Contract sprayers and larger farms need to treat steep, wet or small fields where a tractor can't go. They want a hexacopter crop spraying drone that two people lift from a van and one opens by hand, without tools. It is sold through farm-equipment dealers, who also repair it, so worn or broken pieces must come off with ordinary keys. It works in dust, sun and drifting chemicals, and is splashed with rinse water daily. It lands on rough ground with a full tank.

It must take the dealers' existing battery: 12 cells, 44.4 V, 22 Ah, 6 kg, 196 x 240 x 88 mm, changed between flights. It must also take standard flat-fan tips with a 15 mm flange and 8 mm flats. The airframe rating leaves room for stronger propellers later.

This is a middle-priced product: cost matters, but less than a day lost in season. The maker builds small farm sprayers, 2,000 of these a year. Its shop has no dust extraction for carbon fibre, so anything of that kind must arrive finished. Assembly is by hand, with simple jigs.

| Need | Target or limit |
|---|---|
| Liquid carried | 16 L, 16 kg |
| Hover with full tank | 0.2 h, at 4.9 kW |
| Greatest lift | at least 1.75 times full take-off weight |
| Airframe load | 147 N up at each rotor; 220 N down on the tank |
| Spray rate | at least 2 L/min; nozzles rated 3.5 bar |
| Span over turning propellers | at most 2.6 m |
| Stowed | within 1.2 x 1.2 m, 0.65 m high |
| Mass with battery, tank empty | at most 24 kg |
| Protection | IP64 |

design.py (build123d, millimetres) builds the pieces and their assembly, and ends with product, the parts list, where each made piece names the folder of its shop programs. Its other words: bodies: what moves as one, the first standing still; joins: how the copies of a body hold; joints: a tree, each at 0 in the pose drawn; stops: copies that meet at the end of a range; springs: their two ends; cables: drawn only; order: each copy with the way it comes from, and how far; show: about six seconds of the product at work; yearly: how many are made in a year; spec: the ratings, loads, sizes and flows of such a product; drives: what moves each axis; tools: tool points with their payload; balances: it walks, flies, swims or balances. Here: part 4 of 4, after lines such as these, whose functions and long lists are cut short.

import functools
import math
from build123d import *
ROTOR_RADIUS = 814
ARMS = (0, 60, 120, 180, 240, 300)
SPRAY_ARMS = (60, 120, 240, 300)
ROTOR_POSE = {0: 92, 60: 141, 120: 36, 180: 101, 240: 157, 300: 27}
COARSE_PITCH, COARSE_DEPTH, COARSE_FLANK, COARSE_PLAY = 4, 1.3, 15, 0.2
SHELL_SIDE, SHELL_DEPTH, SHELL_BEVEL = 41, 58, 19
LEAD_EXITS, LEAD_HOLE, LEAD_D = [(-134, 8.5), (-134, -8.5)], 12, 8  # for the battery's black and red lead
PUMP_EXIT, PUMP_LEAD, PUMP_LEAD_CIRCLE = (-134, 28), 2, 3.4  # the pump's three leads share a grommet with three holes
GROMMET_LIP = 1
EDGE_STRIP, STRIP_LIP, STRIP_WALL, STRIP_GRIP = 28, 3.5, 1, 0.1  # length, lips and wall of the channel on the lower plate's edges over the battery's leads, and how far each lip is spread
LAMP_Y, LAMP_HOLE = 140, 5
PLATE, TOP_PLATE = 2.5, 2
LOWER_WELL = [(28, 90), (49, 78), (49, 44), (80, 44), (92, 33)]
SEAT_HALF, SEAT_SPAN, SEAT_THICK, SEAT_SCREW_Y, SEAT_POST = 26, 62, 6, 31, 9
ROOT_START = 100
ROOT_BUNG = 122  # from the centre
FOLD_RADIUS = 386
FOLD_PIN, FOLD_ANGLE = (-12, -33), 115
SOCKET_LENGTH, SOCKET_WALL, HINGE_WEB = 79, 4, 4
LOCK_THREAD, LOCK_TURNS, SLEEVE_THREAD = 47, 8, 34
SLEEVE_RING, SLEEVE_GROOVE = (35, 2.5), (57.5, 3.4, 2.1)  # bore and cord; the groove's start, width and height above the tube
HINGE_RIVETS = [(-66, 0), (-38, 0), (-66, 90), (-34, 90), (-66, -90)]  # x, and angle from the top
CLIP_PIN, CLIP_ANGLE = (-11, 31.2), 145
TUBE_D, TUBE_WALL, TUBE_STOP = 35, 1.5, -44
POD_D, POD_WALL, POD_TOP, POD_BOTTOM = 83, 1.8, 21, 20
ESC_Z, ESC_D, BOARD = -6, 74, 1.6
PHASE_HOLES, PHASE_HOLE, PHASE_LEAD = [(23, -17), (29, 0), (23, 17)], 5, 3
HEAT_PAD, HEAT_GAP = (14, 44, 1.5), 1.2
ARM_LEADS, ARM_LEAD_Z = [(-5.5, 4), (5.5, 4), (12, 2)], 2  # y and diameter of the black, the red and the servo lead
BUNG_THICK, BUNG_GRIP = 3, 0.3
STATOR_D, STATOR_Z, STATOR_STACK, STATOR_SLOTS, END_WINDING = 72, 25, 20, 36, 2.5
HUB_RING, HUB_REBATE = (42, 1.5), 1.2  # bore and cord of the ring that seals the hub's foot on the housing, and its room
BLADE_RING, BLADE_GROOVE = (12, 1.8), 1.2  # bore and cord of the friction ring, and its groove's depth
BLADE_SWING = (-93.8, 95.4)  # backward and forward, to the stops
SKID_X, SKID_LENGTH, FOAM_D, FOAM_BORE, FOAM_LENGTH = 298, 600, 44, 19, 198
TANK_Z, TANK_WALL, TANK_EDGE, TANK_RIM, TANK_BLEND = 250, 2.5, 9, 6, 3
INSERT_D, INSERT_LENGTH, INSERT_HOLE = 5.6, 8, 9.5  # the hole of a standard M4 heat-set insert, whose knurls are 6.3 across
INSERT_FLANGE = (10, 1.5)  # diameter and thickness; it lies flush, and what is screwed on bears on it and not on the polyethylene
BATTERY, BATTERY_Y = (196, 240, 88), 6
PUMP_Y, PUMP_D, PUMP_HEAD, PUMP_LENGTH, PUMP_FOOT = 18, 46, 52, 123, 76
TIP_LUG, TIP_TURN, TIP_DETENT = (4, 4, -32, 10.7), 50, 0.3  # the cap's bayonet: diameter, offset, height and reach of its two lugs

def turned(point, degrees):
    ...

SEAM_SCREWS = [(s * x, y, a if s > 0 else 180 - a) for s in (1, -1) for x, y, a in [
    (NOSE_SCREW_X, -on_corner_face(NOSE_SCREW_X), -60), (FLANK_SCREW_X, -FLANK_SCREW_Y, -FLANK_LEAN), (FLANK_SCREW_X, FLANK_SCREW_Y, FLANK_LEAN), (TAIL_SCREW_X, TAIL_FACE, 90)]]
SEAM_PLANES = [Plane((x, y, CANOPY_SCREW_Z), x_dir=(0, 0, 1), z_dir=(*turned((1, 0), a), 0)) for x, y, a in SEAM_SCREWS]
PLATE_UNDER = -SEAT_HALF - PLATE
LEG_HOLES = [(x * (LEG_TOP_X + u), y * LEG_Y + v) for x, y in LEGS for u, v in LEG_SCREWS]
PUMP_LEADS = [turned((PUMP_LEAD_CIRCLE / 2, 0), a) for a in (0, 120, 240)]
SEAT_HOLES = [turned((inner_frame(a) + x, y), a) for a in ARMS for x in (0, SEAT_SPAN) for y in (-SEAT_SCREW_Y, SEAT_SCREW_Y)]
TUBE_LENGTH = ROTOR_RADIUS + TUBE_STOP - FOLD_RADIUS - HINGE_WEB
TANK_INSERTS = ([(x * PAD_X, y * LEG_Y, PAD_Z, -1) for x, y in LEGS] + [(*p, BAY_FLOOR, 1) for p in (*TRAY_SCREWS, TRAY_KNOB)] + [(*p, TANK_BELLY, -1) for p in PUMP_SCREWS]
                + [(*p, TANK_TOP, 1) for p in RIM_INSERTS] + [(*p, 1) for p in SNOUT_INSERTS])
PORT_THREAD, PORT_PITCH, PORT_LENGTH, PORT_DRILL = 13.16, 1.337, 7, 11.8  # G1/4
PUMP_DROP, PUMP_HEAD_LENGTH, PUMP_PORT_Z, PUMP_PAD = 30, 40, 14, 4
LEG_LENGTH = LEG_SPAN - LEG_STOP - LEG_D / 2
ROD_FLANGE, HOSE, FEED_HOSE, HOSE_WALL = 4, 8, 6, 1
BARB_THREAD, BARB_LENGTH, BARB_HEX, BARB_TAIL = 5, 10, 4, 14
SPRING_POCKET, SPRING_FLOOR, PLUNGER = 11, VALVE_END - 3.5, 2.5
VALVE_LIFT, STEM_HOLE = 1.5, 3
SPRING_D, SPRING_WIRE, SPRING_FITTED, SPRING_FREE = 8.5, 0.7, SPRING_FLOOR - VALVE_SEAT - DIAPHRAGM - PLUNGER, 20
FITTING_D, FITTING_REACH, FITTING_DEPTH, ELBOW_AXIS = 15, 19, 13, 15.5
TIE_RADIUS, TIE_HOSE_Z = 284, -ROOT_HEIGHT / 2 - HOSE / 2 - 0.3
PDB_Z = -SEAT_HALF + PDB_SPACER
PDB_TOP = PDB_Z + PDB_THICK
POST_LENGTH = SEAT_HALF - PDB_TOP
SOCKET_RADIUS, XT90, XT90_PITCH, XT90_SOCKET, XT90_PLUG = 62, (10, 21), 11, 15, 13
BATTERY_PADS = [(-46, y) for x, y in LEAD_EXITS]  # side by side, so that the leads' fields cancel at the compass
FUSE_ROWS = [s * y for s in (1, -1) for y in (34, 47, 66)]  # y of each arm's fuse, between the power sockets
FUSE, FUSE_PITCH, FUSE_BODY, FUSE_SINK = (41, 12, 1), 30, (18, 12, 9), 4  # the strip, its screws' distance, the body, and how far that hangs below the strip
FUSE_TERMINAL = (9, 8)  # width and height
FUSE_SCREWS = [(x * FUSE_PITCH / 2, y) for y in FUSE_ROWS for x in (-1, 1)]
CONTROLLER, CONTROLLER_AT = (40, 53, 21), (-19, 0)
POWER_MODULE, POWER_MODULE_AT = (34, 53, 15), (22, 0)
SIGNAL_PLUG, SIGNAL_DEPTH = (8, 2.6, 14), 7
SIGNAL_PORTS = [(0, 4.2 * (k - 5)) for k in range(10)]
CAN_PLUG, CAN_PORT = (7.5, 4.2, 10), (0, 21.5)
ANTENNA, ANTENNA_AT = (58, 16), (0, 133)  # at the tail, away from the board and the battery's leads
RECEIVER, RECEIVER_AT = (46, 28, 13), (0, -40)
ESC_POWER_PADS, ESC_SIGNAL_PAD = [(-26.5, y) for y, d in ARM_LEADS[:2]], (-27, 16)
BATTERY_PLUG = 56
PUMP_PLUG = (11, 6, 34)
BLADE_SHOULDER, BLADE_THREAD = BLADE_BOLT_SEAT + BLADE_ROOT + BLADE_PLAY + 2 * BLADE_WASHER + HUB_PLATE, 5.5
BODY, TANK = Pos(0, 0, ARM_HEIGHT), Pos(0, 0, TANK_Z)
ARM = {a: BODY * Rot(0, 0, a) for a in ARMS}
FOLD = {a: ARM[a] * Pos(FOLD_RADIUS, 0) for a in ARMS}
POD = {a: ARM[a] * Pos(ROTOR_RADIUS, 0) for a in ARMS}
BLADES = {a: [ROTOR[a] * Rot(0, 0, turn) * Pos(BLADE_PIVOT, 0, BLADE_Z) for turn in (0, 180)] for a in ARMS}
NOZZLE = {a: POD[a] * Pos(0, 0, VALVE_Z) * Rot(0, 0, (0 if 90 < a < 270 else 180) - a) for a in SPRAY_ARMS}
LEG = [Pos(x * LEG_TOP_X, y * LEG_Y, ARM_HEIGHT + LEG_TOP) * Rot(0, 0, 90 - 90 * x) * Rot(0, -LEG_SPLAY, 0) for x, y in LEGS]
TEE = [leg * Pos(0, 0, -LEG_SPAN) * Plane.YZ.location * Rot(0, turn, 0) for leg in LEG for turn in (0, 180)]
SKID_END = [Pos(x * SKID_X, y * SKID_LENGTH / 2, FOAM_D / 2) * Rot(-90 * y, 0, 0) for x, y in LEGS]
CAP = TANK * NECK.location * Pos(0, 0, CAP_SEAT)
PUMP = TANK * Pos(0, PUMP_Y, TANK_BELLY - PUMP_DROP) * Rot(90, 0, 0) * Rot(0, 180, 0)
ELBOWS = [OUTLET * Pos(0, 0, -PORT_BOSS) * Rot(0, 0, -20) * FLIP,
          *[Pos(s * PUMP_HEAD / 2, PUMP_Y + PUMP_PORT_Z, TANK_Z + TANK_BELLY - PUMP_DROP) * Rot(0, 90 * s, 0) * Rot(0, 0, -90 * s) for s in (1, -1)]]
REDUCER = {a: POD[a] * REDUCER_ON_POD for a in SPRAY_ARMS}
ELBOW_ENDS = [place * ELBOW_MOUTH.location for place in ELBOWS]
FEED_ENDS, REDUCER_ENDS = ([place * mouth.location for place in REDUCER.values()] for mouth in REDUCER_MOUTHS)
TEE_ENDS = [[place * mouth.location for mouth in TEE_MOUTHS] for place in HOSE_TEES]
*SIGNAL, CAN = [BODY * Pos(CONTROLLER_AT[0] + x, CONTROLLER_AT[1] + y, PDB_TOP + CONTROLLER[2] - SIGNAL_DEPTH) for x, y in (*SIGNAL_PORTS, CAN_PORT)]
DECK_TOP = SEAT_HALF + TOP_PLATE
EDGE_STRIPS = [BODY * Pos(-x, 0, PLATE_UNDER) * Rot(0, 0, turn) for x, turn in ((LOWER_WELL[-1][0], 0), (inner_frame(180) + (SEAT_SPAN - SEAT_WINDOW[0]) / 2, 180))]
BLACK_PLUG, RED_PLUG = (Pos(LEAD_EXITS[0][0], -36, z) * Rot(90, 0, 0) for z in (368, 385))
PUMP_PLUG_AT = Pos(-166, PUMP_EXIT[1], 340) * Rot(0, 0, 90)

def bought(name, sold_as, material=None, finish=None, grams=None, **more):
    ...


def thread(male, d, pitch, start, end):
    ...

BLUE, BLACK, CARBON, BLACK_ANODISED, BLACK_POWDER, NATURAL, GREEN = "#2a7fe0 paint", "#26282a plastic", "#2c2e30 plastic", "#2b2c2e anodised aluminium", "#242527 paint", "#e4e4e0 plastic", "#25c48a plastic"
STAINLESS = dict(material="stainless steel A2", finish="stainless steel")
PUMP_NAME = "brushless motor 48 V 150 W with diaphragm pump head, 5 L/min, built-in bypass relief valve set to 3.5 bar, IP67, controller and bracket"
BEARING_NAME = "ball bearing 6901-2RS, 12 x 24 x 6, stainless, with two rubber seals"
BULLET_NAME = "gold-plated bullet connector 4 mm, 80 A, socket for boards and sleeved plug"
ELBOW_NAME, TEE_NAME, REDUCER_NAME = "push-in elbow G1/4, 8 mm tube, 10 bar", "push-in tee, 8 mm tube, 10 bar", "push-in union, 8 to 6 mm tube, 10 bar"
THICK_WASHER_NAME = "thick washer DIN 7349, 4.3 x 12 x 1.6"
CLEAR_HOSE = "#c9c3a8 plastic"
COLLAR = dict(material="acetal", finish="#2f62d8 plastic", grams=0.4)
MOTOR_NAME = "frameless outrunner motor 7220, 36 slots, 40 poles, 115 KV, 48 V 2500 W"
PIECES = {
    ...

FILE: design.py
    **bought("Outer tube", f"roll-wrapped carbon fibre tube 35 x 32, {TUBE_LENGTH:.0f} long, cross-drilled at both ends", "carbon fibre", CARBON, 93),
    **bought("Leg", f"roll-wrapped carbon fibre tube 20 x 17, {LEG_LENGTH:.0f} long", "carbon fibre", CARBON, 59),
    **bought("Skid", f"roll-wrapped carbon fibre tube 20 x 17, {SKID_LENGTH} long", "carbon fibre", CARBON, 81),
    **bought("Skid plug", "tube end plug or cap, plug for tube dia. 20 x 1-2", "polyethylene", BLACK, 1.5),
    **bought("Stator", MOTOR_NAME, "copper on silicon steel", "copper", 350), **bought("Magnet ring", MOTOR_NAME, "neodymium magnets", "nickel", 65),
    **bought("Bearing outer ring", BEARING_NAME, "stainless steel 440C", "stainless steel", 7.5), **bought("Bearing inner ring", BEARING_NAME, "stainless steel 440C", "stainless steel", 3.5),
    **bought("Hub ring", "ORING {}x{}".format(*HUB_RING)), **bought("Sleeve ring", "ORING {}x{}".format(*SLEEVE_RING)), **bought("Blade ring", "ORING {}x{}".format(*BLADE_RING)),
    **bought("Battery", "smart lithium polymer battery 12S 44.4 V 22 Ah 25C, in a hard case, with fuse link, protection board and thermistor", "lithium polymer cells in a PC-ABS case", BLACK, 6000),
    **bought("Battery strap", "hook-and-loop battery strap 38 x 700", "fabric", "black fabric", 25, flexible=True),
    **bought("Red plug", "anti-spark single-pole plug pair, 10 mm contact for 6 AWG, 180 A, 400 A for 10 s, red", "nylon and copper", "#d8331f plastic", 30),
    **bought("Black plug", "single-pole plug pair, 10 mm contact for 6 AWG, 180 A, 400 A for 10 s, black", "nylon and copper", BLACK, 30),
    **bought("Phase socket", BULLET_NAME, "brass", "brass", 0.8), **bought("Phase plug", BULLET_NAME, "brass and nylon", BLACK, 1),
    **bought("Fuse terminal", "threaded terminal M5 for boards, {0} x {0} x {1}, tinned brass, 100 A".format(*FUSE_TERMINAL), "brass", "brass", 4, threads=[thread(False, 5, 0.8, (0, 0, FUSE_TERMINAL[1]), (0, 0, 0))]),
    **bought("Arm fuse", f"bolt-down strip fuse 60 A, 58 V DC, for M5 screws {FUSE_PITCH} apart", "nylon and copper", "#f0b814 plastic", 5),
    **bought("Power socket", "XT90 socket for boards, 90 A", "nylon and brass", "#f0b814 plastic", 7), **bought("Power plug", "XT90 plug with cover, 90 A", "nylon and brass", "#f0b814 plastic", 9),
    **bought("Flight controller", "crop-spraying flight controller 5 V 3 W with gyros, accelerometers and barometer, ten servo ports and a CAN port, on its adhesive pad", "aluminium case", "#55595c paint", 56),
    **bought("Power module", "power module 12S to 5 V 3 A with voltage sensing, on its adhesive pad", "aluminium case", "#55595c paint", 41),
    **bought("Satellite antenna", "GNSS receiver and compass puck 5 V with CAN bus, on its adhesive pad", "ABS case", "white plastic", 45),
    **bought("Receiver", "2.4 GHz radio receiver 5 V with S.BUS, on its adhesive pad", "ABS case", BLACK, 16),
    **bought("Status lamp", "RGB status lamp module 5 V 1 W, on its adhesive pad", "polycarbonate case", "white plastic", 12),
    **bought("Pump plug", "MR30 three-pole plug pair with covers, 15 A", "nylon and brass", "#f0b814 plastic", 4),
    **bought("Heat pad", "self-adhesive thermal gap pad {} x {} x {}, 3 W/mK".format(*HEAT_PAD), "silicone", "#8d97a3 rubber", 2.5),
    **bought("Signal plug", "keyed three-pole servo plug, 2.54 pitch", "nylon", BLACK, 0.5), **bought("Antenna plug", "latching four-pole CAN plug, JST GH", "nylon", NATURAL, 0.3),
    **bought("Pump", PUMP_NAME, "glass-filled nylon and aluminium", BLACK, 308, threads=[thread(False, PORT_THREAD, PORT_PITCH, (s * PUMP_HEAD / 2, 0, PUMP_PORT_Z), (s * 14, 0, PUMP_PORT_Z)) for s in (-1, 1)]),
    **bought("Pump rotor", PUMP_NAME, "steel and magnets", "steel", 80),
    **bought("Hose elbow", ELBOW_NAME, "acetal", BLACK, 9, threads=[thread(True, PORT_THREAD, PORT_PITCH, (0, 0, 0), (0, 0, -PORT_LENGTH))]),
    **bought("Hose reducer", REDUCER_NAME, "acetal", BLACK, 6), **bought("Hose tee", TEE_NAME, "acetal", BLACK, 9),
    **bought("Elbow collar", ELBOW_NAME, **COLLAR), **bought("Tee collar", TEE_NAME, **COLLAR), **bought("Reducer collar", REDUCER_NAME, **COLLAR), **bought("Feed collar", REDUCER_NAME, **COLLAR),
    **{name: {"bought": f"polyurethane hose {d} x {d - 2 * HOSE_WALL}, clear, 10 bar", "material": "TPU", "finish": CLEAR_HOSE, "flexible": True}
       for name, d in (("Suction hose", HOSE), ("Delivery hose", HOSE), ("Right branch hose", HOSE), ("Left branch hose", HOSE), ("Feed hose", FEED_HOSE))},
    **bought("Hose tie", "cable tie 3.6 x 200", "nylon", BLACK, 0.7), **bought("Lead tie", "cable tie 2.5 x 100", "nylon", BLACK, 0.2), **bought("Pump lead tie", "cable tie 2.5 x 60", "nylon", BLACK, 0.2),
    **bought("Tee clip", "nylon P-clip 15 mm, 12 wide, M4, black", "nylon", BLACK, 1.6),
    **bought("Lead grommet", "sealing grommet 12 x 8 for a 2.2 mm wall", "rubber EPDM", "black rubber", 0.6),
    **bought("Edge strip", f"edge protection U-channel for {PLATE} mm sheet, {EDGE_STRIP} long", "rubber EPDM", "black rubber", 0.4),
    **bought("Pump grommet", "sealing grommet 12 with three holes of 2, for a 2.2 mm wall", "rubber EPDM", "black rubber", 0.7),
    **{name: {"bought": "closed-cell polyurethane sealing foam, dispensed as a bead", "material": "foam", "finish": "black foam"} for name in ("Nose seal", "Tail seal", "Flank seal")},
    **bought("Phase grommet", "sealing grommet 5 x 3 for a 1.8 mm wall", "rubber EPDM", "black rubber", 0.2),
    **bought("Hose barb", "hose barb fitting M5 with 10 mm of thread and a sealing face, hose 4 mm, straight, stainless", grams=4, threads=[thread(True, BARB_THREAD, 0.8, (0, 0, 0), (0, 0, -BARB_LENGTH))], **STAINLESS),
    **bought("Strainer", "flanged suction strainer basket 21 x 44, 50 mesh", "polypropylene and stainless mesh", NATURAL, 4), **bought("Vent valve", "umbrella valve 17 mm", "silicone", "black rubber", 0.3),
    **bought("Fan tip", "flat fan spray tip 110-015, flange 15, flats 8, green", "acetal", GREEN, 2), **bought("Tip filter", "self-retaining tip strainer, 100 mesh", "polypropylene and stainless mesh", NATURAL, 1.5),
    **bought("Tip gasket", "quick-cap seat gasket 8 x 19 x 3", "rubber FKM", "black rubber", 1), **bought("Hose ferrule", "crimp ferrule for 6 mm hose, 10 long, stainless", grams=0.7, **STAINLESS),
    **bought("Blade bolt", "low-head shoulder screw 6 x 12, M5, 12.9, zinc flake ISO 10683", "alloy steel", "zinc steel", 5, threads=[thread(True, 5, 0.8, (0, 0, -BLADE_SHOULDER), (0, 0, -BLADE_SHOULDER - BLADE_THREAD))]),
    **bought("Blade washer", "PTFE washer 6.2 x 20 x 0.5", "PTFE", BLACK, 0.3), **bought("Fold washer", "PTFE washer 6.2 x 12 x 0.8", "PTFE", BLACK, 0.2),
    **bought("Thrust washer", "large washer 4.3 x 15 x 1.5", grams=2, **STAINLESS), **bought("Tank washer", THICK_WASHER_NAME, grams=1.2, **STAINLESS),
    **bought("Battery plate washer", THICK_WASHER_NAME, grams=1.2, **STAINLESS), **bought("Pump washer", THICK_WASHER_NAME, grams=1.2, **STAINLESS),
    **bought("Leg spacer", "spacer sleeve 3.2 x 6 x 2, aluminium", "aluminium", "aluminium", 0.1), **bought("Blade stop", "spacer sleeve 3.2 x 5.5 x 4, stainless", grams=0.5, **STAINLESS),
    **bought("Battery plate knob", "knurled thumb screw M4 x 10, with collar, head 16 x 9.5", grams=8.5, threads=[thread(True, 4, 0.7, (0, 0, 0), (0, 0, -10))], **STAINLESS),
    **bought("Tank insert", "flanged brass heat-set insert M4 x 8, flange {} x {}, 6.3 over the knurls, for a 5.6 hole".format(*INSERT_FLANGE), "brass", "brass", 1.7, threads=[thread(False, 4, 0.7, (0, 0, 0), (0, 0, -INSERT_LENGTH))]),
    **bought("Deck post", "hexagon standoff M3 x 45, female-female, aluminium", "aluminium", BLACK_ANODISED, 3, threads=[thread(False, 3, 0.5, (0, 0, z), (0, 0, abs(z - 10))) for z in (0, POST_LENGTH)]),
    **bought("Board spacer", "spacer sleeve 3.2 x 6 x 5, nylon", "nylon", NATURAL, 0.1), **bought("Gasket spacer", "spacer sleeve 3.2 x 5 x 2, stainless", grams=0.2, **STAINLESS),
    **bought("Rod root bush", "collar bush 3.2 x 5 x 3.5, collar 8 x 0.8, stainless", grams=0.6, **STAINLESS),
    **bought("Shell insert", "INSERT M3x3"), **bought("Leg nut", "CLINCH M3"), **bought("Fold nut", "ISO7040 M6", **STAINLESS), **bought("Clip nut", "ISO10511 M4", **STAINLESS),
    **bought("Hinge rivet", "blind rivet 3.2 x 10, dome, aluminium, grip 5 to 7", "aluminium AlMg3.5", "aluminium", 0.4, set=True),
    **bought("Barrel rivet", "blind rivet 3.2 x 8, dome, stainless, grip 3 to 5", grams=0.7, set=True, **STAINLESS),
    **{name: {"bought": size, **STAINLESS} for size, names in {
        "ISO4762 M3x10": ["Stator screw"], "ISO4762 M3x12": ["Leg socket screw", "Pod clamp screw", "Leg clamp screw"], "ISO4762 M3x16": ["Propeller screw"], "ISO4762 M3x20": ["Shell screw"],
        "ISO4762 M4x8": ["Root screw"], "ISO4762 M4x10": ["Lower plate screw", "Thrust screw"], "ISO4762 M4x12": ["Tank screw", "Pump screw"], "ISO4762 M4x35": ["Upper plate screw"],
        "ISO4762 M6x60": ["Fold pin"], "ISO7380 M3x5": ["Canopy screw"], "ISO4762 M4x55": ["Clip pin"], "ISO7380 M3x8": ["Deck screw", "Rod root screw", "Controller screw"], "ISO7380 M3x16": ["Pod cover screw"],
        "ISO7380 M4x10": ["Hub plate screw", "Tee clip screw"], "ISO7380 M4x12": ["Battery plate screw"], "ISO7380 M5x8": ["Fuse screw"], "TAPPING 2.9x13": ["Tee screw"], "TAPPING 2.9x9.5": ["Nozzle screw"]}.items() for name in names},
}


def copies(name, count):
    return [f"{name}-{n + 1}" for n in range(count)]


def share(k, *names):
    """The copies that belong to the k-th arm, leg or nozzle; (name, n) where each has n of them."""
    counted = [name if isinstance(name, tuple) else (name, 1) for name in names]
    return [f"{name}-{(k - 1) * each + n + 1}" for name, each in counted for n in range(each)]


def point(place, *local):
    return [round(v, 3) for v in (place * Pos(*local)).position]


def way(place, *local):
    return [round(v, 5) for v in ((place * Pos(*local)).position - place.position).normalized()]


NUMBER = {a: k + 1 for k, a in enumerate(ARMS)}
SPIN = {a: (-1) ** k for k, a in enumerate(ARMS)}  # 1 is anticlockwise from above
BLADE_COPIES = {a: share((NUMBER[a] + 1) // 2, ("Blade CCW" if SPIN[a] > 0 else "Blade CW", 2)) for a in ARMS}
UNLOCKED = 360 * LOCK_TURNS
NOZZLE_PIECES = ["Rod root", ("Rod root bush", 2), ("Rod root screw", 2), "Drop rod", "Nozzle body", "Hose barb", "Nozzle screw", "Diaphragm", "Valve spring", "Valve cap", "Tip filter", "Tip gasket", "Fan tip", "Tip cap",
                 "Hose reducer", "Reducer collar", "Feed collar", "Feed hose", "Hose ferrule"]


def stowed(a):
    """The hub across its arm, and both blades turned in along it."""
    k, turn = NUMBER[a], (a + 90 - ROTOR_POSE[a] + 90) % 180 - 90
    side = 1 if (ROTOR_POSE[a] + turn - a) % 360 == 90 else -1
    return {f"rotor {k}": turn * SPIN[a], f"blade {k}a": 90 * side * SPIN[a], f"blade {k}b": -90 * side * SPIN[a]}


BODIES, JOINTS, STOPS, DRIVES, SPRINGS = {"frame": ["Lower plate-1"]}, [], [], [], []
for a, k in NUMBER.items():
    neighbour = (a - 60) % 360
    BODIES[f"arm {k}"] = share(k, "Outer hinge", ("Barrel rivet", 2), "Outer tube", "Pod housing", "Pod cover", "Pod gasket", "Lamp lens", ("Pod clamp screw", 4), ("Pod cover screw", 2), "Motor controller", ("Controller screw", 2),
                               "Stator hub", ("Stator screw", 4), "Stator", ("Bearing outer ring", 2), "Lead bung", ("Gasket spacer", 2), ("Phase grommet", 3), "Heat pad", "Hub ring", ("Phase socket", 3), ("Phase plug", 3))
    if a in SPRAY_ARMS:
        BODIES[f"arm {k}"] += share(SPRAY_ARMS.index(a) + 1, *NOZZLE_PIECES)
    BODIES[f"sleeve {k}"], BODIES[f"clip {k}"] = share(k, "Lock sleeve", "Sleeve ring"), share(k, "Arm clip")
    BODIES[f"rotor {k}"] = share(k, "Motor shaft", ("Bearing inner ring", 2), "Bell", "Rotor ring", "Magnet ring", "Thrust washer", "Thrust screw", "Propeller hub", ("Propeller screw", 4), "Hub plate", "Hub plate screw",
                                 ("Blade washer", 4), ("Blade bolt", 2), ("Blade stop", 4), "Bearing spacer")
    JOINTS += [
        {"name": f"fold {k}", "type": "hinge", "on": "frame", "moves": f"arm {k}", "at": point(FOLD[a], *FOLD_PIN, 0), "axis": [0, 0, -1], "range": [0, FOLD_ANGLE],
         "after": {f"lock {k}": UNLOCKED, f"lock {NUMBER[neighbour]}": UNLOCKED, **{name: at for b in ARMS for name, at in stowed(b).items()}, f"fold {NUMBER[neighbour]}": 90}},
        # The range frees the fold; the sleeve can also be run on, off its thread and along the tube
        {"name": f"lock {k}", "type": "screw", "on": f"arm {k}", "moves": f"sleeve {k}", "at": point(FOLD[a], 0, 0, 0), "axis": way(FOLD[a], 1, 0, 0), "pitch": COARSE_PITCH, "range": [0, UNLOCKED], "holds_by": share(k, "Sleeve ring", "Outer tube")},
        {"name": f"clip {k}", "type": "hinge", "on": "frame", "moves": f"clip {k}", "at": point(FOLD[a], *CLIP_PIN, 0), "axis": [0, 0, -1], "range": [0, CLIP_ANGLE], "holds_by": share(k, "Inner hinge", "Arm clip")},
        {"name": f"rotor {k}", "type": "hinge", "on": f"arm {k}", "moves": f"rotor {k}", "at": point(POD[a], 0, 0, STATOR_Z), "axis": [0, 0, SPIN[a]]}]
    STOPS += [{"joint": f"fold {k}", "at": at, "between": share(k, "Outer hinge", "Inner hinge")} for at in (0, FOLD_ANGLE)]
    STOPS += [{"joint": f"lock {k}", "at": 0, "between": share(k, "Lock sleeve", "Outer hinge")}, {"joint": f"clip {k}", "at": CLIP_ANGLE, "between": share(k, "Arm clip", "Inner hinge")}]
    # Direct drive at 0.083 N m an ampere: 30 A in the windings rated, 60 A peak. Full thrust takes 55 A and 36.5 V of back EMF, which leaves 7.9 V for 0.14 ohm of
    # winding, controller, leads and the pack's share.
    DRIVES.append({"joint": f"rotor {k}", "by": share(k, "Stator", "Magnet ring"), "rated": 2.5, "peak": 5, "speed": 4200 * 6})
    for n, (letter, blade, place) in enumerate(zip("ab", BLADE_COPIES[a], BLADES[a])):
        name, stops = f"blade {k}{letter}", share(k, ("Blade stop", 4))
        ring, washer = share(k, ("Blade ring", 2))[n], share(k, ("Blade washer", 4))[2 * n + 1]
        BODIES[name] = [blade, ring]
        JOINTS.append({"name": name, "type": "hinge", "on": f"rotor {k}", "moves": name, "at": point(place, 0, 0, 0), "axis": [0, 0, SPIN[a]], "range": list(BLADE_SWING), "holds_by": [ring, washer]})
        STOPS += [{"joint": name, "at": at, "between": [blade, stop]} for at, stop in zip(BLADE_SWING, (stops[2:], stops[1::-1])[n][::SPIN[a]])]
# Each anti-drip valve opens at about half a bar. Its diaphragm bulges with the plunger, but is drawn flat on its seat
for j, a in enumerate(SPRAY_ARMS, 1):
    name, arm, back = f"valve {j}", f"arm {NUMBER[a]}", point(NOZZLE[a], SPRING_FLOOR - SPRING_FITTED, 0, 0)
    BODIES[name] = share(j, "Valve plunger")
    JOINTS.append({"name": name, "type": "slide", "on": arm, "moves": name, "at": back, "axis": way(NOZZLE[a], 1, 0, 0), "range": [0, VALVE_LIFT], "holds_by": "load"})
    STOPS += [{"joint": name, "at": at, "between": share(j, "Valve plunger", other)} for at, other in ((0, "Diaphragm"), (VALVE_LIFT, "Valve cap"))]
    SPRINGS.append({"copy": f"Valve spring-{j}", "from": [arm, point(NOZZLE[a], SPRING_FLOOR, 0, 0)], "to": [name, back]})
BODIES["pump rotor"], BODIES["cap"] = ["Pump rotor-1"], ["Filler cap-1", "Cap gasket-1", "Vent valve-1"]
JOINTS += [{"name": "pump", "type": "hinge", "on": "frame", "moves": "pump rotor", "at": point(PUMP, 0, 0, PUMP_HEAD_LENGTH), "axis": way(PUMP, 0, 0, 1)},
           {"name": "filler cap", "type": "screw", "on": "frame", "moves": "cap", "at": point(CAP, 0, 0, 0), "axis": way(CAP, 0, 0, 1), "pitch": COARSE_PITCH, "range": [0, 6 * 360], "comes_out": True, "holds_by": ["Cap gasket-1", "Filler neck-1"]}]
DRIVES.append({"joint": "pump", "by": ["Pump-1", "Pump rotor-1"], "rated": 0.3, "peak": 0.4, "speed": 3500 * 6})

# Every screw in metal that has no lock nut goes in with medium threadlocker.
# The upper plate's screws, at 1.5 N m, draw each cap down until its posts meet the seat's: each pair of saddles then grips the root tube with 2 kN, and bends no further.
# The M3 screws across the slits of pods, leg sockets and tank clamps take 0.4 N m.
JOINS = [[*share(k, *pair), how] for k in NUMBER.values() for *pair, how in [
    ("Root tube", "Inner hinge", "glue"), ("Arm collar", "Root tube", "press"), ("Outer tube", "Outer hinge", "glue"), ("Sleeve ring", "Lock sleeve", "press"),
    ("Root bung", "Root tube", "press"), ("Pod housing", "Outer tube", "clamp"), ("Pod cover", "Outer tube", "clamp"), ("Stator", "Stator hub", "glue"), ("Motor shaft", "Bell", "press"),
    ("Rotor ring", "Bell", "glue"), ("Magnet ring", "Rotor ring", "glue"), ("Power plug", "Power socket", "press"), ("Lead bung", "Outer tube", "press"),
    ("Lamp lens", "Pod cover", "glue"), ("Heat pad", "Pod cover", "glue")]]
JOINS += [[grommet, f"Pod housing-{k}", "press"] for k in NUMBER.values() for grommet in share(k, ("Phase grommet", 3))]
JOINS += [[ring, f"Stator hub-{k}", "press"] for k in NUMBER.values() for ring in share(k, ("Bearing outer ring", 2))]
JOINS += [[socket, f"Motor controller-{k}", "solder"] for k in NUMBER.values() for socket in share(k, ("Phase socket", 3))]
JOINS += [[*share(n + 1, "Phase plug", "Phase socket"), "press"] for n in range(len(ARMS) * len(PHASE_HOLES))]
JOINS += [[*share(k, *pair), how] for k in range(1, 5) for *pair, how in [
    ("Leg socket", "Leg", "clamp"), ("Tank clamp", "Leg", "clamp"), ("Drop rod", "Rod root", "press"), ("Feed hose", "Hose reducer", "press"), ("Feed hose", "Hose barb", "press"),
    ("Hose ferrule", "Feed hose", "crimp"), ("Tip filter", "Tip gasket", "press"), ("Tip gasket", "Tip cap", "press"), ("Tip cap", "Nozzle body", "snap")]]
JOINS += [[f"Tee clip-{n}", f"Hose tee-{n + 1}", "clamp"] for n in (1, 2)]
JOINS += [[hose, fitting, "press"] for hose, *fittings in [("Suction hose-1", "Hose elbow-1", "Hose elbow-2"), ("Delivery hose-1", "Hose elbow-3", "Hose tee-1"),
                                                          ("Right branch hose-1", "Hose tee-1", "Hose tee-2"), ("Left branch hose-1", "Hose tee-1", "Hose tee-3")] for fitting in fittings]
JOINS += [[half, held, "clamp"] for k in range(1, 5) for half in share(k, ("Tee half", 2)) for held in (f"Leg-{k}", f"Skid-{(k + 1) // 2}")]
JOINS += [[f"{name}-{k}", f"Skid-{(k + 1) // 2}", "press"] for k in range(1, 5) for name in ("Skid sleeve", "Skid plug")]
JOINS += [[f"Hose tie-{j + 1}", f"Root tube-{NUMBER[a]}", "tie"] for j, a in enumerate(SPRAY_ARMS)]
JOINS += [[copy, host, how] for name, count, host, how in [
    ("Shell insert", len(SEAM_SCREWS), "Lower shell-1", "press"), ("Tank insert", len(TANK_INSERTS), "Tank-1", "press"), ("Lead grommet", len(LEAD_EXITS), "Lower shell-1", "press"),
    ("Power socket", 6, "Distribution board-1", "solder"), ("Fuse terminal", len(FUSE_SCREWS), "Distribution board-1", "solder"), ("Signal plug", len(SIGNAL), "Flight controller-1", "press"), ("Flight controller", 1, "Distribution board-1", "glue"),
    ("Power module", 1, "Distribution board-1", "glue"), ("Satellite antenna", 1, "Upper plate-1", "glue"), ("Receiver", 1, "Deck-1", "glue"), ("Status lamp", 1, "Lower shell-1", "glue"),
    ("Nose seal", 1, "Lower shell-1", "glue"), ("Tail seal", 1, "Lower shell-1", "glue"), ("Flank seal", 4, "Lower shell-1", "glue"), ("Pump grommet", 1, "Lower shell-1", "press"),
    ("Leg nut", len(LEG_HOLES), "Lower plate-1", "press"), ("Edge strip", len(EDGE_STRIPS), "Lower plate-1", "glue"), ("Antenna plug", 1, "Flight controller-1", "press"),
    ("Vent valve", 1, "Filler cap-1", "press"), ("Cap gasket", 1, "Filler cap-1", "press"), ("Filler neck", 1, "Tank-1", "weld"), ("Outlet neck", 1, "Tank-1", "weld"),
    ("Battery strap", 1, "Battery-1", "tie"), ("Battery strap", 1, "Battery plate-1", "tie")]
          for copy in copies(name, count)]


# ---- Order of assembly ----

ABOVE, BELOW = [0, 0, 1], [0, 0, -1]


def put(pieces, source=None, travel=30):
    return {"put": pieces if isinstance(pieces, list) else [pieces], **({"from": source, "travel": travel} if source else {})}


def screwed(step, place, out, turns, slide):
    """The step of a piece that slides up to a coarse thread and is screwed home."""
    return {"put": [step], "path": [[v * turns * COARSE_PITCH for v in out], [v * slide for v in out]], "lead": COARSE_PITCH, "at": point(place, 0, 0, 0)}


def group(name, steps, source, travel):
    return [{"group": name, "steps": steps}, put("@" + name, source, travel)]


def motor_steps(k):
    lower, upper = zip(share(k, ("Bearing outer ring", 2)), share(k, ("Bearing inner ring", 2)))
    rotor = [put(share(k, "Bell")), put(share(k, "Motor shaft"), BELOW), put(share(k, "Rotor ring"), BELOW), put(share(k, "Magnet ring"), BELOW)]
    return [put(share(k, "Stator hub")), put(list(lower), BELOW, 10), put(share(k, "Bearing spacer"), ABOVE), put(list(upper), ABOVE, 10), put(share(k, "Stator"), ABOVE), *group(f"bell {k}", rotor, ABOVE, 40),
            put(share(k, "Thrust washer"), BELOW, 10), put(share(k, "Thrust screw"), BELOW, 15), put(share(k, "Hub ring"), BELOW, 10)]


def arm_steps(a):
    k, out, back = NUMBER[a], way(ARM[a], 1, 0, 0), way(ARM[a], -1, 0, 0)
    rivets = share(k, ("Hinge rivet", len(HINGE_RIVETS)))
    housing = [put(share(k, "Pod housing")), put(share(k, ("Phase grommet", 3)), ABOVE, 10), *group(f"motor {k}", motor_steps(k), ABOVE, 20), put(share(k, ("Stator screw", 4)), BELOW),
               put(share(k, ("Phase plug", 3)), BELOW)]
    # The controller is plugged onto the motor's leads and screwed to the housing; the cover carries no lead, and comes off by itself.
    pod = [*group(f"housing {k}", housing, ABOVE, 40), put(share(k, "Pod gasket"), BELOW, 25), put(share(k, ("Gasket spacer", 2)), BELOW, 10),
           *group(f"controller {k}", [put(share(k, "Motor controller")), put(share(k, ("Phase socket", 3)), ABOVE, 10)], BELOW, 30), put(share(k, ("Controller screw", 2)), BELOW, 15),
           *group(f"cover {k}", [put(share(k, "Pod cover")), put(share(k, "Lamp lens"), ABOVE, 15), put(share(k, "Heat pad"), ABOVE, 15)], BELOW, 30),
           put(share(k, ("Pod clamp screw", 4)), ABOVE), put(share(k, ("Pod cover screw", 2)), BELOW)]
    upper, lower = share(k, ("Barrel rivet", 2))
    outer = [put(share(k, "Outer hinge")), put(share(k, "Outer tube"), out, 55), put(upper, ABOVE, 12), put(lower, BELOW, 12)]
    steps = [put(share(k, "Root tube")), put(share(k, "Root bung"), back, 35), put(share(k, "Arm collar"), back, 110), put(share(k, "Inner hinge"), out, 80),
             *[put([r for r, (x, angle) in zip(rivets, HINGE_RIVETS) if angle == side], way(FOLD[a], 0, *turned((0, 1), side)), 12) for side in (0, 90, -90)],
             put(share(k, "Arm clip"), way(ARM[a], 0, 1, 0)), put(share(k, "Clip pin"), ABOVE, 60), put(share(k, "Clip nut"), BELOW, 10),
             *group(f"outer arm {k}", outer, out, 60),
             put(share(k, ("Fold washer", 2)), way(ARM[a], 0, -1, 0), 20), put(share(k, "Fold pin"), ABOVE, 65), put(share(k, "Fold nut"), BELOW, 12),
             {"group": f"lock {k}", "steps": [put(share(k, "Lock sleeve")), put(share(k, "Sleeve ring"), out, 12)]}, screwed(f"@lock {k}", FOLD[a], out, 11, TUBE_LENGTH),
             put(share(k, "Lead bung"), out, 10), *pod]
    return group(f"whole arm {k}", steps, ABOVE, 60)


def propeller_steps(a):
    k = NUMBER[a]
    washers = share(k, ("Blade washer", 4))
    return [put(pieces, ABOVE) for pieces in (share(k, "Propeller hub"), share(k, ("Blade stop", 4)), share(k, ("Propeller screw", 4)), washers[::2], BLADE_COPIES[a], share(k, ("Blade ring", 2)), washers[1::2],
                                                     share(k, "Hub plate"), share(k, "Hub plate screw", ("Blade bolt", 2)))]


def nozzle_steps(j, a):
    out = way(NOZZLE[a], 1, 0, 0)
    cap = [put(share(j, "Tip cap")), put(share(j, "Fan tip"), ABOVE, 35), put(share(j, "Tip gasket"), ABOVE, 20), put(share(j, "Tip filter"), ABOVE, 20)]
    nozzle = [put(share(j, "Nozzle body")), put(share(j, "Hose barb"), ABOVE), *[put(share(j, name), out) for name in ("Diaphragm", "Valve plunger", "Valve spring", "Valve cap")],
              {"group": f"tip {j}", "steps": cap}, {**put(f"@tip {j}", BELOW, 30), "turn": {"at": point(NOZZLE[a], 0, 0, 0), "axis": BELOW, "angle": TIP_TURN}}]
    # The feed hose is threaded through the empty rod until it hangs out below. There it is crimped on the barb, and drawn back as the nozzle goes up; the reducer comes last.
    return [put(share(j, "Rod root"), BELOW), put(share(j, ("Rod root bush", 2)), BELOW), put(share(j, ("Rod root screw", 2)), BELOW), put(share(j, "Drop rod"), BELOW, 35),
            {"put": share(j, "Feed hose"), "in_place": "threaded"}, put(share(j, "Hose ferrule"), BELOW, 20), *group(f"nozzle {j}", nozzle, BELOW, 25), put(share(j, "Nozzle screw"), out, 10),
            put(share(j, "Hose reducer", "Reducer collar", "Feed collar"), way(REDUCER[a], -1, 0, 0), 20)]


def leg_steps(k, leg):
    """A leg is built on the bench, where a jig sets its tank clamp, and is screwed on from below."""
    down, side, screws = way(leg, 0, 0, -1), way(leg, 0, -1, 0), share(k, ("Leg clamp screw", 2)) + share(k + 4, ("Leg clamp screw", 2))
    bench = [put(share(k, "Leg socket")), put(share(k, "Leg"), down, 45), put(share(k, "Tank clamp"), down, 290), put(screws, side, 15)]
    return [put(share(k, ("Leg spacer", 4)), BELOW), *group(f"leg {k}", bench, BELOW, 50), put(share(k, ("Leg socket screw", 4)), BELOW, 20)]


def skid_steps(n):
    ends = (2 * n - 1, 2 * n)
    faces = [way(TEE[4 * n - 4 + half], 0, 0, 1) for half in (0, 1)]
    halves, screws = [[f"Tee half-{2 * k - 1 + half}" for k in ends] for half in (0, 1)], [[s for k in ends for s in share(2 * k - 1 + half, ("Tee screw", 2))] for half in (0, 1)]
    return [put(halves[0], faces[0], 15), put(f"Skid-{n}", faces[1]), put(halves[1], faces[1], 15), put(screws[0], faces[0], 15), put(screws[1], faces[1], 15),
            *[put(share(k, name), way(SKID_END[k - 1], 0, 0, 1), travel) for k in ends for name, travel in (("Skid sleeve", FOAM_LENGTH + 2), ("Skid plug", 15))]]


def elbow_step(n):
    return put(share(n + 1, "Hose elbow", "Elbow collar"), way(ELBOWS[n], 0, 0, 1), 10)


def inserts(facing):
    return [f"Tank insert-{n + 1}" for n, insert in enumerate(TANK_INSERTS) if insert[3] == facing]


SEAM_WAYS = [way(p.location, 0, 0, 1) for p in SEAM_PLANES]
TANK_STEPS = [
    put("Tank-1"), put("Filler neck-1", way(CAP, 0, 0, 1), 10), put("Outlet neck-1", BELOW, 10), put(inserts(1), ABOVE, 10), put(inserts(-1), BELOW, 10), put("Battery plate-1", ABOVE),
    put(copies("Battery plate washer", 5), ABOVE, 15), put([*copies("Battery plate screw", 4), "Battery plate knob-1"], ABOVE),
    *group("outlet", [put("Outlet cap-1"), put("Strainer-1", ABOVE, 20), put("Outlet gasket-1", ABOVE, 50), elbow_step(0)], BELOW, 50),
    *group("pump unit", [put(["Pump-1", "Pump rotor-1"]), elbow_step(1), elbow_step(2)], BELOW, 20), put(copies("Pump washer", 4), BELOW, 15), put(copies("Pump screw", 4), BELOW, 15),
    *[step for n in (1, 2) for step in group(f"tee {n}", [put(f"Tee clip-{n}"), put(share(n + 1, "Hose tee", ("Tee collar", 3)), [0, 1, 0], 20)], ABOVE, 20)], put(copies("Tee clip screw", 2), ABOVE, 15)]
ORDER = [
    put("Lower plate-1"), put(copies("Leg nut", len(LEG_HOLES)), ABOVE, 10), *[put(f"Edge strip-{n + 1}", way(place, 1, 0, 0), 10) for n, place in enumerate(EDGE_STRIPS)],
    put(copies("Arm seat", 6), ABOVE), put(copies("Lower plate screw", len(SEAT_HOLES)), BELOW, 15), put(copies("Board spacer", 4), ABOVE, 60),
    *group("board", [put("Distribution board-1"), put(copies("Power socket", 6), ABOVE), put(copies("Fuse terminal", len(FUSE_SCREWS)), ABOVE), put(copies("Arm fuse", len(FUSE_ROWS)), ABOVE), put(copies("Fuse screw", len(FUSE_SCREWS)), ABOVE, 15), put(["Flight controller-1", "Power module-1"], ABOVE)], ABOVE, 60), put(copies("Deck post", 4), ABOVE, 60),
    *group("shell", [put("Lower shell-1"), *[put(f"Shell insert-{n + 1}", out, 10) for n, out in enumerate(SEAM_WAYS)], put([*copies("Lead grommet", 2), "Pump grommet-1"], BELOW, 10),
                     {"put": [*copies("Lead tie", 2), "Pump lead tie-1"], "in_place": "tied"}, {"put": ["Nose seal-1", "Tail seal-1", *copies("Flank seal", 4)], "in_place": "poured"},
                     put("Status lamp-1", BELOW, 10)], BELOW, 50),
    put(copies("Shell screw", 4), BELOW, 55),
    *[step for k, leg in enumerate(LEG) for step in leg_steps(k + 1, leg)], *skid_steps(1), *skid_steps(2),
    *group("tank", TANK_STEPS, [0, -1, 0], 520), put(copies("Tank washer", 4), BELOW, 15), put(copies("Tank screw", 4), BELOW, 15),
    *[step for a in ARMS for step in arm_steps(a)], put(copies("Seat cap", 6), ABOVE), put(copies("Root screw", 6), ABOVE, 15), put("Upper plate-1", ABOVE), put(copies("Upper plate screw", len(SEAT_HOLES)), ABOVE, 40),
    put(copies("Power plug", 6), ABOVE, 45), put([*copies("Signal plug", len(SIGNAL)), "Antenna plug-1"], ABOVE, 45), put("Satellite antenna-1", ABOVE),
    *group("deck", [put("Deck-1"), put("Receiver-1", ABOVE)], ABOVE, 20), put(copies("Deck screw", 4), ABOVE, 15),
    put("Canopy-1", ABOVE, 60), *[put(f"Canopy screw-{n + 1}", out, 10) for n, out in enumerate(SEAM_WAYS)],
    *[step for j, a in enumerate(SPRAY_ARMS) for step in nozzle_steps(j + 1, a)],
    put("Pump plug-1", [-1, 0, 0], 100), put(share(1, "Hose tee", ("Tee collar", 3)), [0, 1, 0], 150),
    {"put": ["Suction hose-1", "Delivery hose-1", "Right branch hose-1", "Left branch hose-1"], "in_place": "threaded"}, {"put": copies("Hose tie", 4), "in_place": "tied"},
    *[step for a in ARMS for step in propeller_steps(a)],
    {"group": "filler", "steps": [put("Filler cap-1"), put("Vent valve-1", way(CAP, 0, 0, -1), 40), put("Cap gasket-1", way(CAP, 0, 0, -1), 30)]}, screwed("@filler", CAP, way(CAP, 0, 0, 1), 6, 10),
    {"put": ["Battery-1"], "path": [[0, 0, 5.5], [0, 360, 0]]}, {"put": ["Battery strap-1"], "in_place": "wound"}, put(["Red plug-1", "Black plug-1"], [0, -1, 0], 100)]


# ---- Leads and hoses ----

def run(body, place, *stations):
    """Stations of a cable on one body: a point and a direction each, measured from the place."""
    return [[body, point(place, *at), way(place, *heading)] for at, heading in stations]


def cable(d, finish, *runs):
    return {"d": d, "finish": finish, "through": [station for stretch in runs for station in stretch]}


X, Y, Z, BACK, AFT, DROP = (1, 0, 0), (0, 1, 0), (0, 0, 1), (-1, 0, 0), (0, -1, 0), (0, 0, -1)
WORLD = Pos()
RED, DARK, THIN = "#c8281e rubber", "black rubber", "#d8d8d0 rubber"
PLUG_TOP, SIGNAL_TOP = PDB_TOP + XT90_SOCKET + XT90_PLUG, PDB_TOP + CONTROLLER[2] - SIGNAL_DEPTH + SIGNAL_PLUG[2]
ESC_TOP = ESC_Z + BOARD
MODULE_PADS, PUMP_PADS = [(46, -22), (46, -28)], [(-46, 45), (-52, 45)]
PORT = {name: y for name, (x, y) in zip(["receiver", 240, 300, "module", 180, 0, "pump", 120, 60, "lamp"], SIGNAL_PORTS)}


COIL_RADIUS, COIL_PITCH, COIL_TURNS, COIL_START = 12, 52, 3, 162


def through_arm(a, y, phase):
    """From the root tube's mouth to the pod's bung, with a loose coil that the fold draws out."""
    coil = []
    for n in range(4 * COIL_TURNS + 1):
        place, heading = turned((COIL_RADIUS, 0), phase + 90 * n), turned((0, 2 * math.pi * COIL_RADIUS), phase + 90 * n)
        coil.append(((COIL_START + n * COIL_PITCH / 4, *place), (COIL_PITCH, *heading) if 0 < n < 4 * COIL_TURNS else X))
    inner, outer = ([((x, y * near, ARM_LEAD_Z), X) for x, near in places] for places in (
        [(ROOT_START + 4, 1), (ROOT_BUNG + 2 * BUNG_THICK, 1), (FOLD_RADIUS - 40, 0.85), (FOLD_RADIUS - 12, 0.85)], [(FOLD_RADIUS + 50, 0.85), (ROTOR_RADIUS + TUBE_STOP - 20, 1), (ROTOR_RADIUS + TUBE_STOP, 1)]))
    return run("frame", ARM[a], *inner[:2], *coil, *inner[2:]) + run(f"arm {NUMBER[a]}", ARM[a], *outer)


def from_port(name, toward):
    """Up out of a plug of the flight controller, and over toward a point of the well."""
    start = Vector(CONTROLLER_AT[0], PORT[name], SIGNAL_TOP)
    heading = (Vector(*toward, SIGNAL_TOP) - start).normalized()
    return run("frame", BODY, (tuple(start), Z), (tuple(start + heading * 7 + Vector(0, 0, 7)), tuple(heading)))


def mouth(entering):
    """The two stations at which a hose is pushed into a fitting, or comes out of it."""
    stations = [((0, 0, z), DROP if entering else Z) for z in (FITTING_REACH - FITTING_DEPTH, FITTING_REACH + 5)]
    return stations[::-1] if entering else stations


CABLES = []

for a, k in NUMBER.items():
    for (x, y), (_, d), colour, phase in zip(ESC_POWER_PADS, ARM_LEADS, (DARK, RED), (180, -30)):
        CABLES.append(cable(d, colour, run("frame", ARM[a], ((SOCKET_RADIUS, y, PLUG_TOP), Z), ((SOCKET_RADIUS + 13, y, PLUG_TOP + 13), X)), through_arm(a, y, phase), run(f"arm {k}", POD[a], ((x - 9, y, ARM_LEAD_Z + 2), X), ((x, y, ESC_TOP), DROP))))
    y, d = ARM_LEADS[2]
    CABLES.append(cable(d, THIN, from_port(a, turned((50, 12), a)), run("frame", ARM[a], ((SOCKET_RADIUS + 10, 11, PLUG_TOP + 7), X)), through_arm(a, y, 30),
                        run(f"arm {k}", POD[a], ((-36, y, 0), (1, 0.1, -0.3)), ((*ESC_SIGNAL_PAD, ESC_TOP + 1), (1, 0.6, 0)))))
    CABLES += [cable(PHASE_LEAD, DARK, run(f"arm {k}", POD[a], ((*p, POD_TOP - POD_WALL - GROMMET_LIP), Z), ((*p, STATOR_Z - END_WINDING), Z))) for p in PHASE_HOLES]


def out_of_shell(x, y):
    """Down through the shell's floor and its grommet."""
    return run("frame", BODY, ((x, y, 2 - SHELL_DEPTH), DROP), ((x, y, -GROMMET_LIP - SHELL_DEPTH), DROP))


# The battery's leads lie side by side all the way. They are soldered under the board, and leave the pack by its front face, so that they follow it when it slides out.
LEAD_Z, LEAD_BEND = PLATE_UNDER - STRIP_WALL - LEAD_D / 2, 3 * LEAD_D
for (x, y), hole, colour, plug in zip(BATTERY_PADS, LEAD_EXITS, (DARK, RED), (BLACK_PLUG, RED_PLUG)):
    under = run("frame", BODY, ((x, y, PDB_Z - LEAD_D / 2), BACK), ((-LOWER_WELL[-1][0], y, LEAD_Z), BACK), ((hole[0] + LEAD_BEND, y, LEAD_Z), BACK))
    CABLES.append(cable(LEAD_D, colour, under, out_of_shell(*hole), run("frame", plug, ((0, 0, 0), Z))))
    (x, y, z), front = (plug * Pos(0, 0, BATTERY_PLUG)).position, BATTERY_Y - BATTERY[1] / 2
    CABLES.append(cable(LEAD_D, colour, run("frame", WORLD, ((x, y, z), AFT), ((x, front, z), AFT), ((x + 26, front - 26, z), X), ((x + 52, front, z), Y))))
CABLES += [cable(1.6, colour, run("frame", BODY, ((*p, PDB_TOP), Z), ((p[0] - 7, p[1] + 4, PDB_TOP + 8), (-1, 0.5, 0)))) for p, colour in zip(MODULE_PADS, (RED, DARK))]
CABLES += [
    cable(2, THIN, from_port("module", POWER_MODULE_AT), run("frame", BODY, ((POWER_MODULE_AT[0] - 8, -2, PDB_TOP + POWER_MODULE[2]), DROP))),
    cable(2, THIN, from_port("receiver", (-10, -70)), run("frame", BODY, ((-8, -68, SIGNAL_TOP + 7), AFT), ((-8, -77, SEAT_HALF + 1), Z), ((-8, -68, DECK_TOP + 7), Y), ((-8, RECEIVER_AT[1] - RECEIVER[1] / 2, DECK_TOP + 7), Y))),
    cable(3, THIN, run("frame", CAN, ((0, 0, CAN_PLUG[2]), Z), ((3, 12, CAN_PLUG[2] + 11), (0.3, 1, 0))),
          run("frame", BODY, ((0, 64, SIGNAL_TOP + 7), Y), ((0, 76, SEAT_HALF - 2), Z), ((0, 88, DECK_TOP + 8), Y), ((0, ANTENNA_AT[1] - ANTENNA[0] / 2, DECK_TOP + 8), Y))),
    cable(2, THIN, from_port("lamp", (8, 70)), run("frame", BODY, ((6, 80, 6), (0, 1, -0.3)), ((0, LAMP_Y, PLATE_UNDER + 4), DROP), ((0, LAMP_Y, -SHELL_DEPTH), DROP)))]
# The pump's leads hang between the left legs, and go round the tank's flank.
for n, (start, colour) in enumerate([*[(run("frame", BODY, ((*p, PDB_TOP), Z), ((p[0] - 8, p[1] - 3, PDB_TOP + 8), (-1, -0.4, 0))), colour) for p, colour in zip(PUMP_PADS, (RED, DARK))], (from_port("pump", (-70, 13)), THIN)]):
    (x, y), pin = PUMP_LEADS[n], 3.2 * (n - 1)
    inside = run("frame", BODY, ((x - 72, y + 26, PDB_TOP + 8), (-1, 0, -0.3)), ((x - 84, y + 22, PLATE_UNDER), (-0.3, 0, -1)), ((x + PUMP_EXIT[0] + 14, y + PUMP_EXIT[1], 16 - SHELL_DEPTH), BACK))
    CABLES.append(cable(PUMP_LEAD, colour, start, inside, out_of_shell(PUMP_EXIT[0] + x, PUMP_EXIT[1] + y), run("frame", PUMP_PLUG_AT, ((pin, 0, PUMP_PLUG[2]), DROP))))
    flank = run("frame", WORLD, ((-185, pin + 28, 286), DROP), ((-158, pin + 34, 212), (0.7, 0.2, -1)), ((-88, pin + 96, 150), (1, 1, -0.9)), ((-36, pin + 160, 114), (1, 0.4, 0)))
    CABLES.append(cable(PUMP_LEAD, colour, run("frame", PUMP_PLUG_AT, ((pin, 0, 0), DROP)), flank, run("frame", PUMP, ((10 - pin, 0, PUMP_LENGTH), DROP))))

# The four long hoses bend with the folds, and so stand among the cables
# radius and height of each hose where it hangs under its arm
HOSE_SAG = {60: [(421, -78), (520, -114), (638, -132)], 120: [(438, -96), (509, -103), (618, -73)], 240: [(370, -39), (447, -60), (560, -72)], 300: [(352, -51), (442, -87), (554, -80)]}
for j, a in enumerate(SPRAY_ARMS):
    side, front, body = (1 if a in (60, 300) else -1), a > 180, f"arm {NUMBER[a]}"
    start = TEE_ENDS[1 if side > 0 else 2][1 if front else 2]
    ahead = [((side * 117, 10, 356), (-side * 0.15, -1, 0.3)), ((side * 114, -60, 392), (0, -1, 0.4)), ((side * 116, -140, 412), (side * 0.1, -1, 0.3))]
    flank = run("frame", WORLD, *(ahead if front else [((side * 137, 136, 402), (0, 1, 0.15)), ((side * 130, 200, 432), (0, 1, 0.7))]))
    line = [(TIE_RADIUS, TIE_HOSE_Z), *HOSE_SAG[a], (ROTOR_RADIUS - 90, -56)]
    sag = [((r, 0, z), (after[0] - before[0], 0, after[1] - before[1])) for before, (r, z), after in zip(line, line[1:], line[2:])]
    CABLES.append(cable(HOSE, CLEAR_HOSE, run("frame", start, *mouth(False)), flank, run("frame", ARM[a], ((TIE_RADIUS, 0, TIE_HOSE_Z), X), ((FOLD_RADIUS - SOCKET_LENGTH + 8, 0, TIE_HOSE_Z - 8), (1, 0, -0.35))), run(body, ARM[a], *sag), run(body, REDUCER_ENDS[j], *mouth(True))))


product = {
    "name": "Six-rotor crop sprayer, 16 L",
    "yearly": 2000,
    "pieces": PIECES,
    "bodies": BODIES,
    "joins": JOINS,
    "joints": JOINTS,
    "stops": STOPS,
    "springs": SPRINGS,
    "drives": DRIVES,
    "tools": [{"on": "Tank-1", "at": [0, 0, TANK_Z], "payload_kg": 16}],
    "balances": True,
    # Supply: the 12S pack gives 44.4 V (50.4 V full), 110 A in loaded hover and 330 A for the seconds of full thrust. Two 6 AWG silicone leads with the red and the
    # black plug (180 A, 400 A for 10 s) bring it to the distribution board; pulling the plugs is the hard stop, and the radio disarms the drives.
    # 44.4 V, 55 A at full thrust to each rotor: 60 A fuse on the board, XT90 plug, two 12 AWG leads through the arm, motor controller in the pod, three bullet plugs and phase leads to the stator.
    # The controllers commutate without sensors, cut their gates at 60 A by a shunt, make their own 12 V and 3.3 V, and light the pods' lamps; one servo lead each gives the speed.
    # 44.4 V, 3.5 A to the pump's own controller: two leads from the board's 5 A fuse, and a servo lead, all through the pump's plug.
    # 5 V, 3 A from the power module, behind a 2 A fuse: flight controller (gyros, accelerometers, barometer), and from its servo ports receiver and status lamp.
    # The satellite antenna with its compass takes 5 V and both CAN lines through a four-core lead and its own plug.
    # Spray: strainer, outlet elbow, pump, three tees, four hoses, reducers, feed hoses in the rods, anti-drip valves, fan tips: 2.5 L/min at 3.5 bar, where the pump's bypass opens.
    "cables": CABLES,
    "order": ORDER,
    "show": [
        {"move": {**{f"rotor {k}": 1800 for k in NUMBER.values()}, "pump": 1800}, "light": True, "seconds": 2.5, "steady": True},
        {"move": {**{name: at + 1800 * name.startswith("rotor") for a in ARMS for name, at in stowed(a).items()}, **{f"lock {k}": UNLOCKED for k in NUMBER.values()}}, "seconds": 1.5},
        {"move": {f"fold {k}": FOLD_ANGLE for k in NUMBER.values()}, "seconds": 2}],
    # The mass is the empty machine's and its battery's. The arms are rated for 147 N a rotor; these blades give 120 N.
    "spec": {"grams": 12500 + 6000, "volts": 44.4, "watts": 4900, "ip": 64, "run_hours": 0.2,
             "loads": [{"on": f"Propeller hub-{k}", "newtons": 147, "way": ABOVE} for k in NUMBER.values()] + [{"on": "Tank-1", "newtons": 220, "way": BELOW}]
             + [{"in": "Tank-1", "bar": 0.03}, {"in": "Nozzle body-1", "bar": 3.5}],  # the tank is vented
             "flows": [{"of": "water", "bar": 0.03, "in": [0, 0, TANK_Z], "out": point(ELBOW_ENDS[2], 0, 0, FITTING_REACH), "bore": 5}]},
}
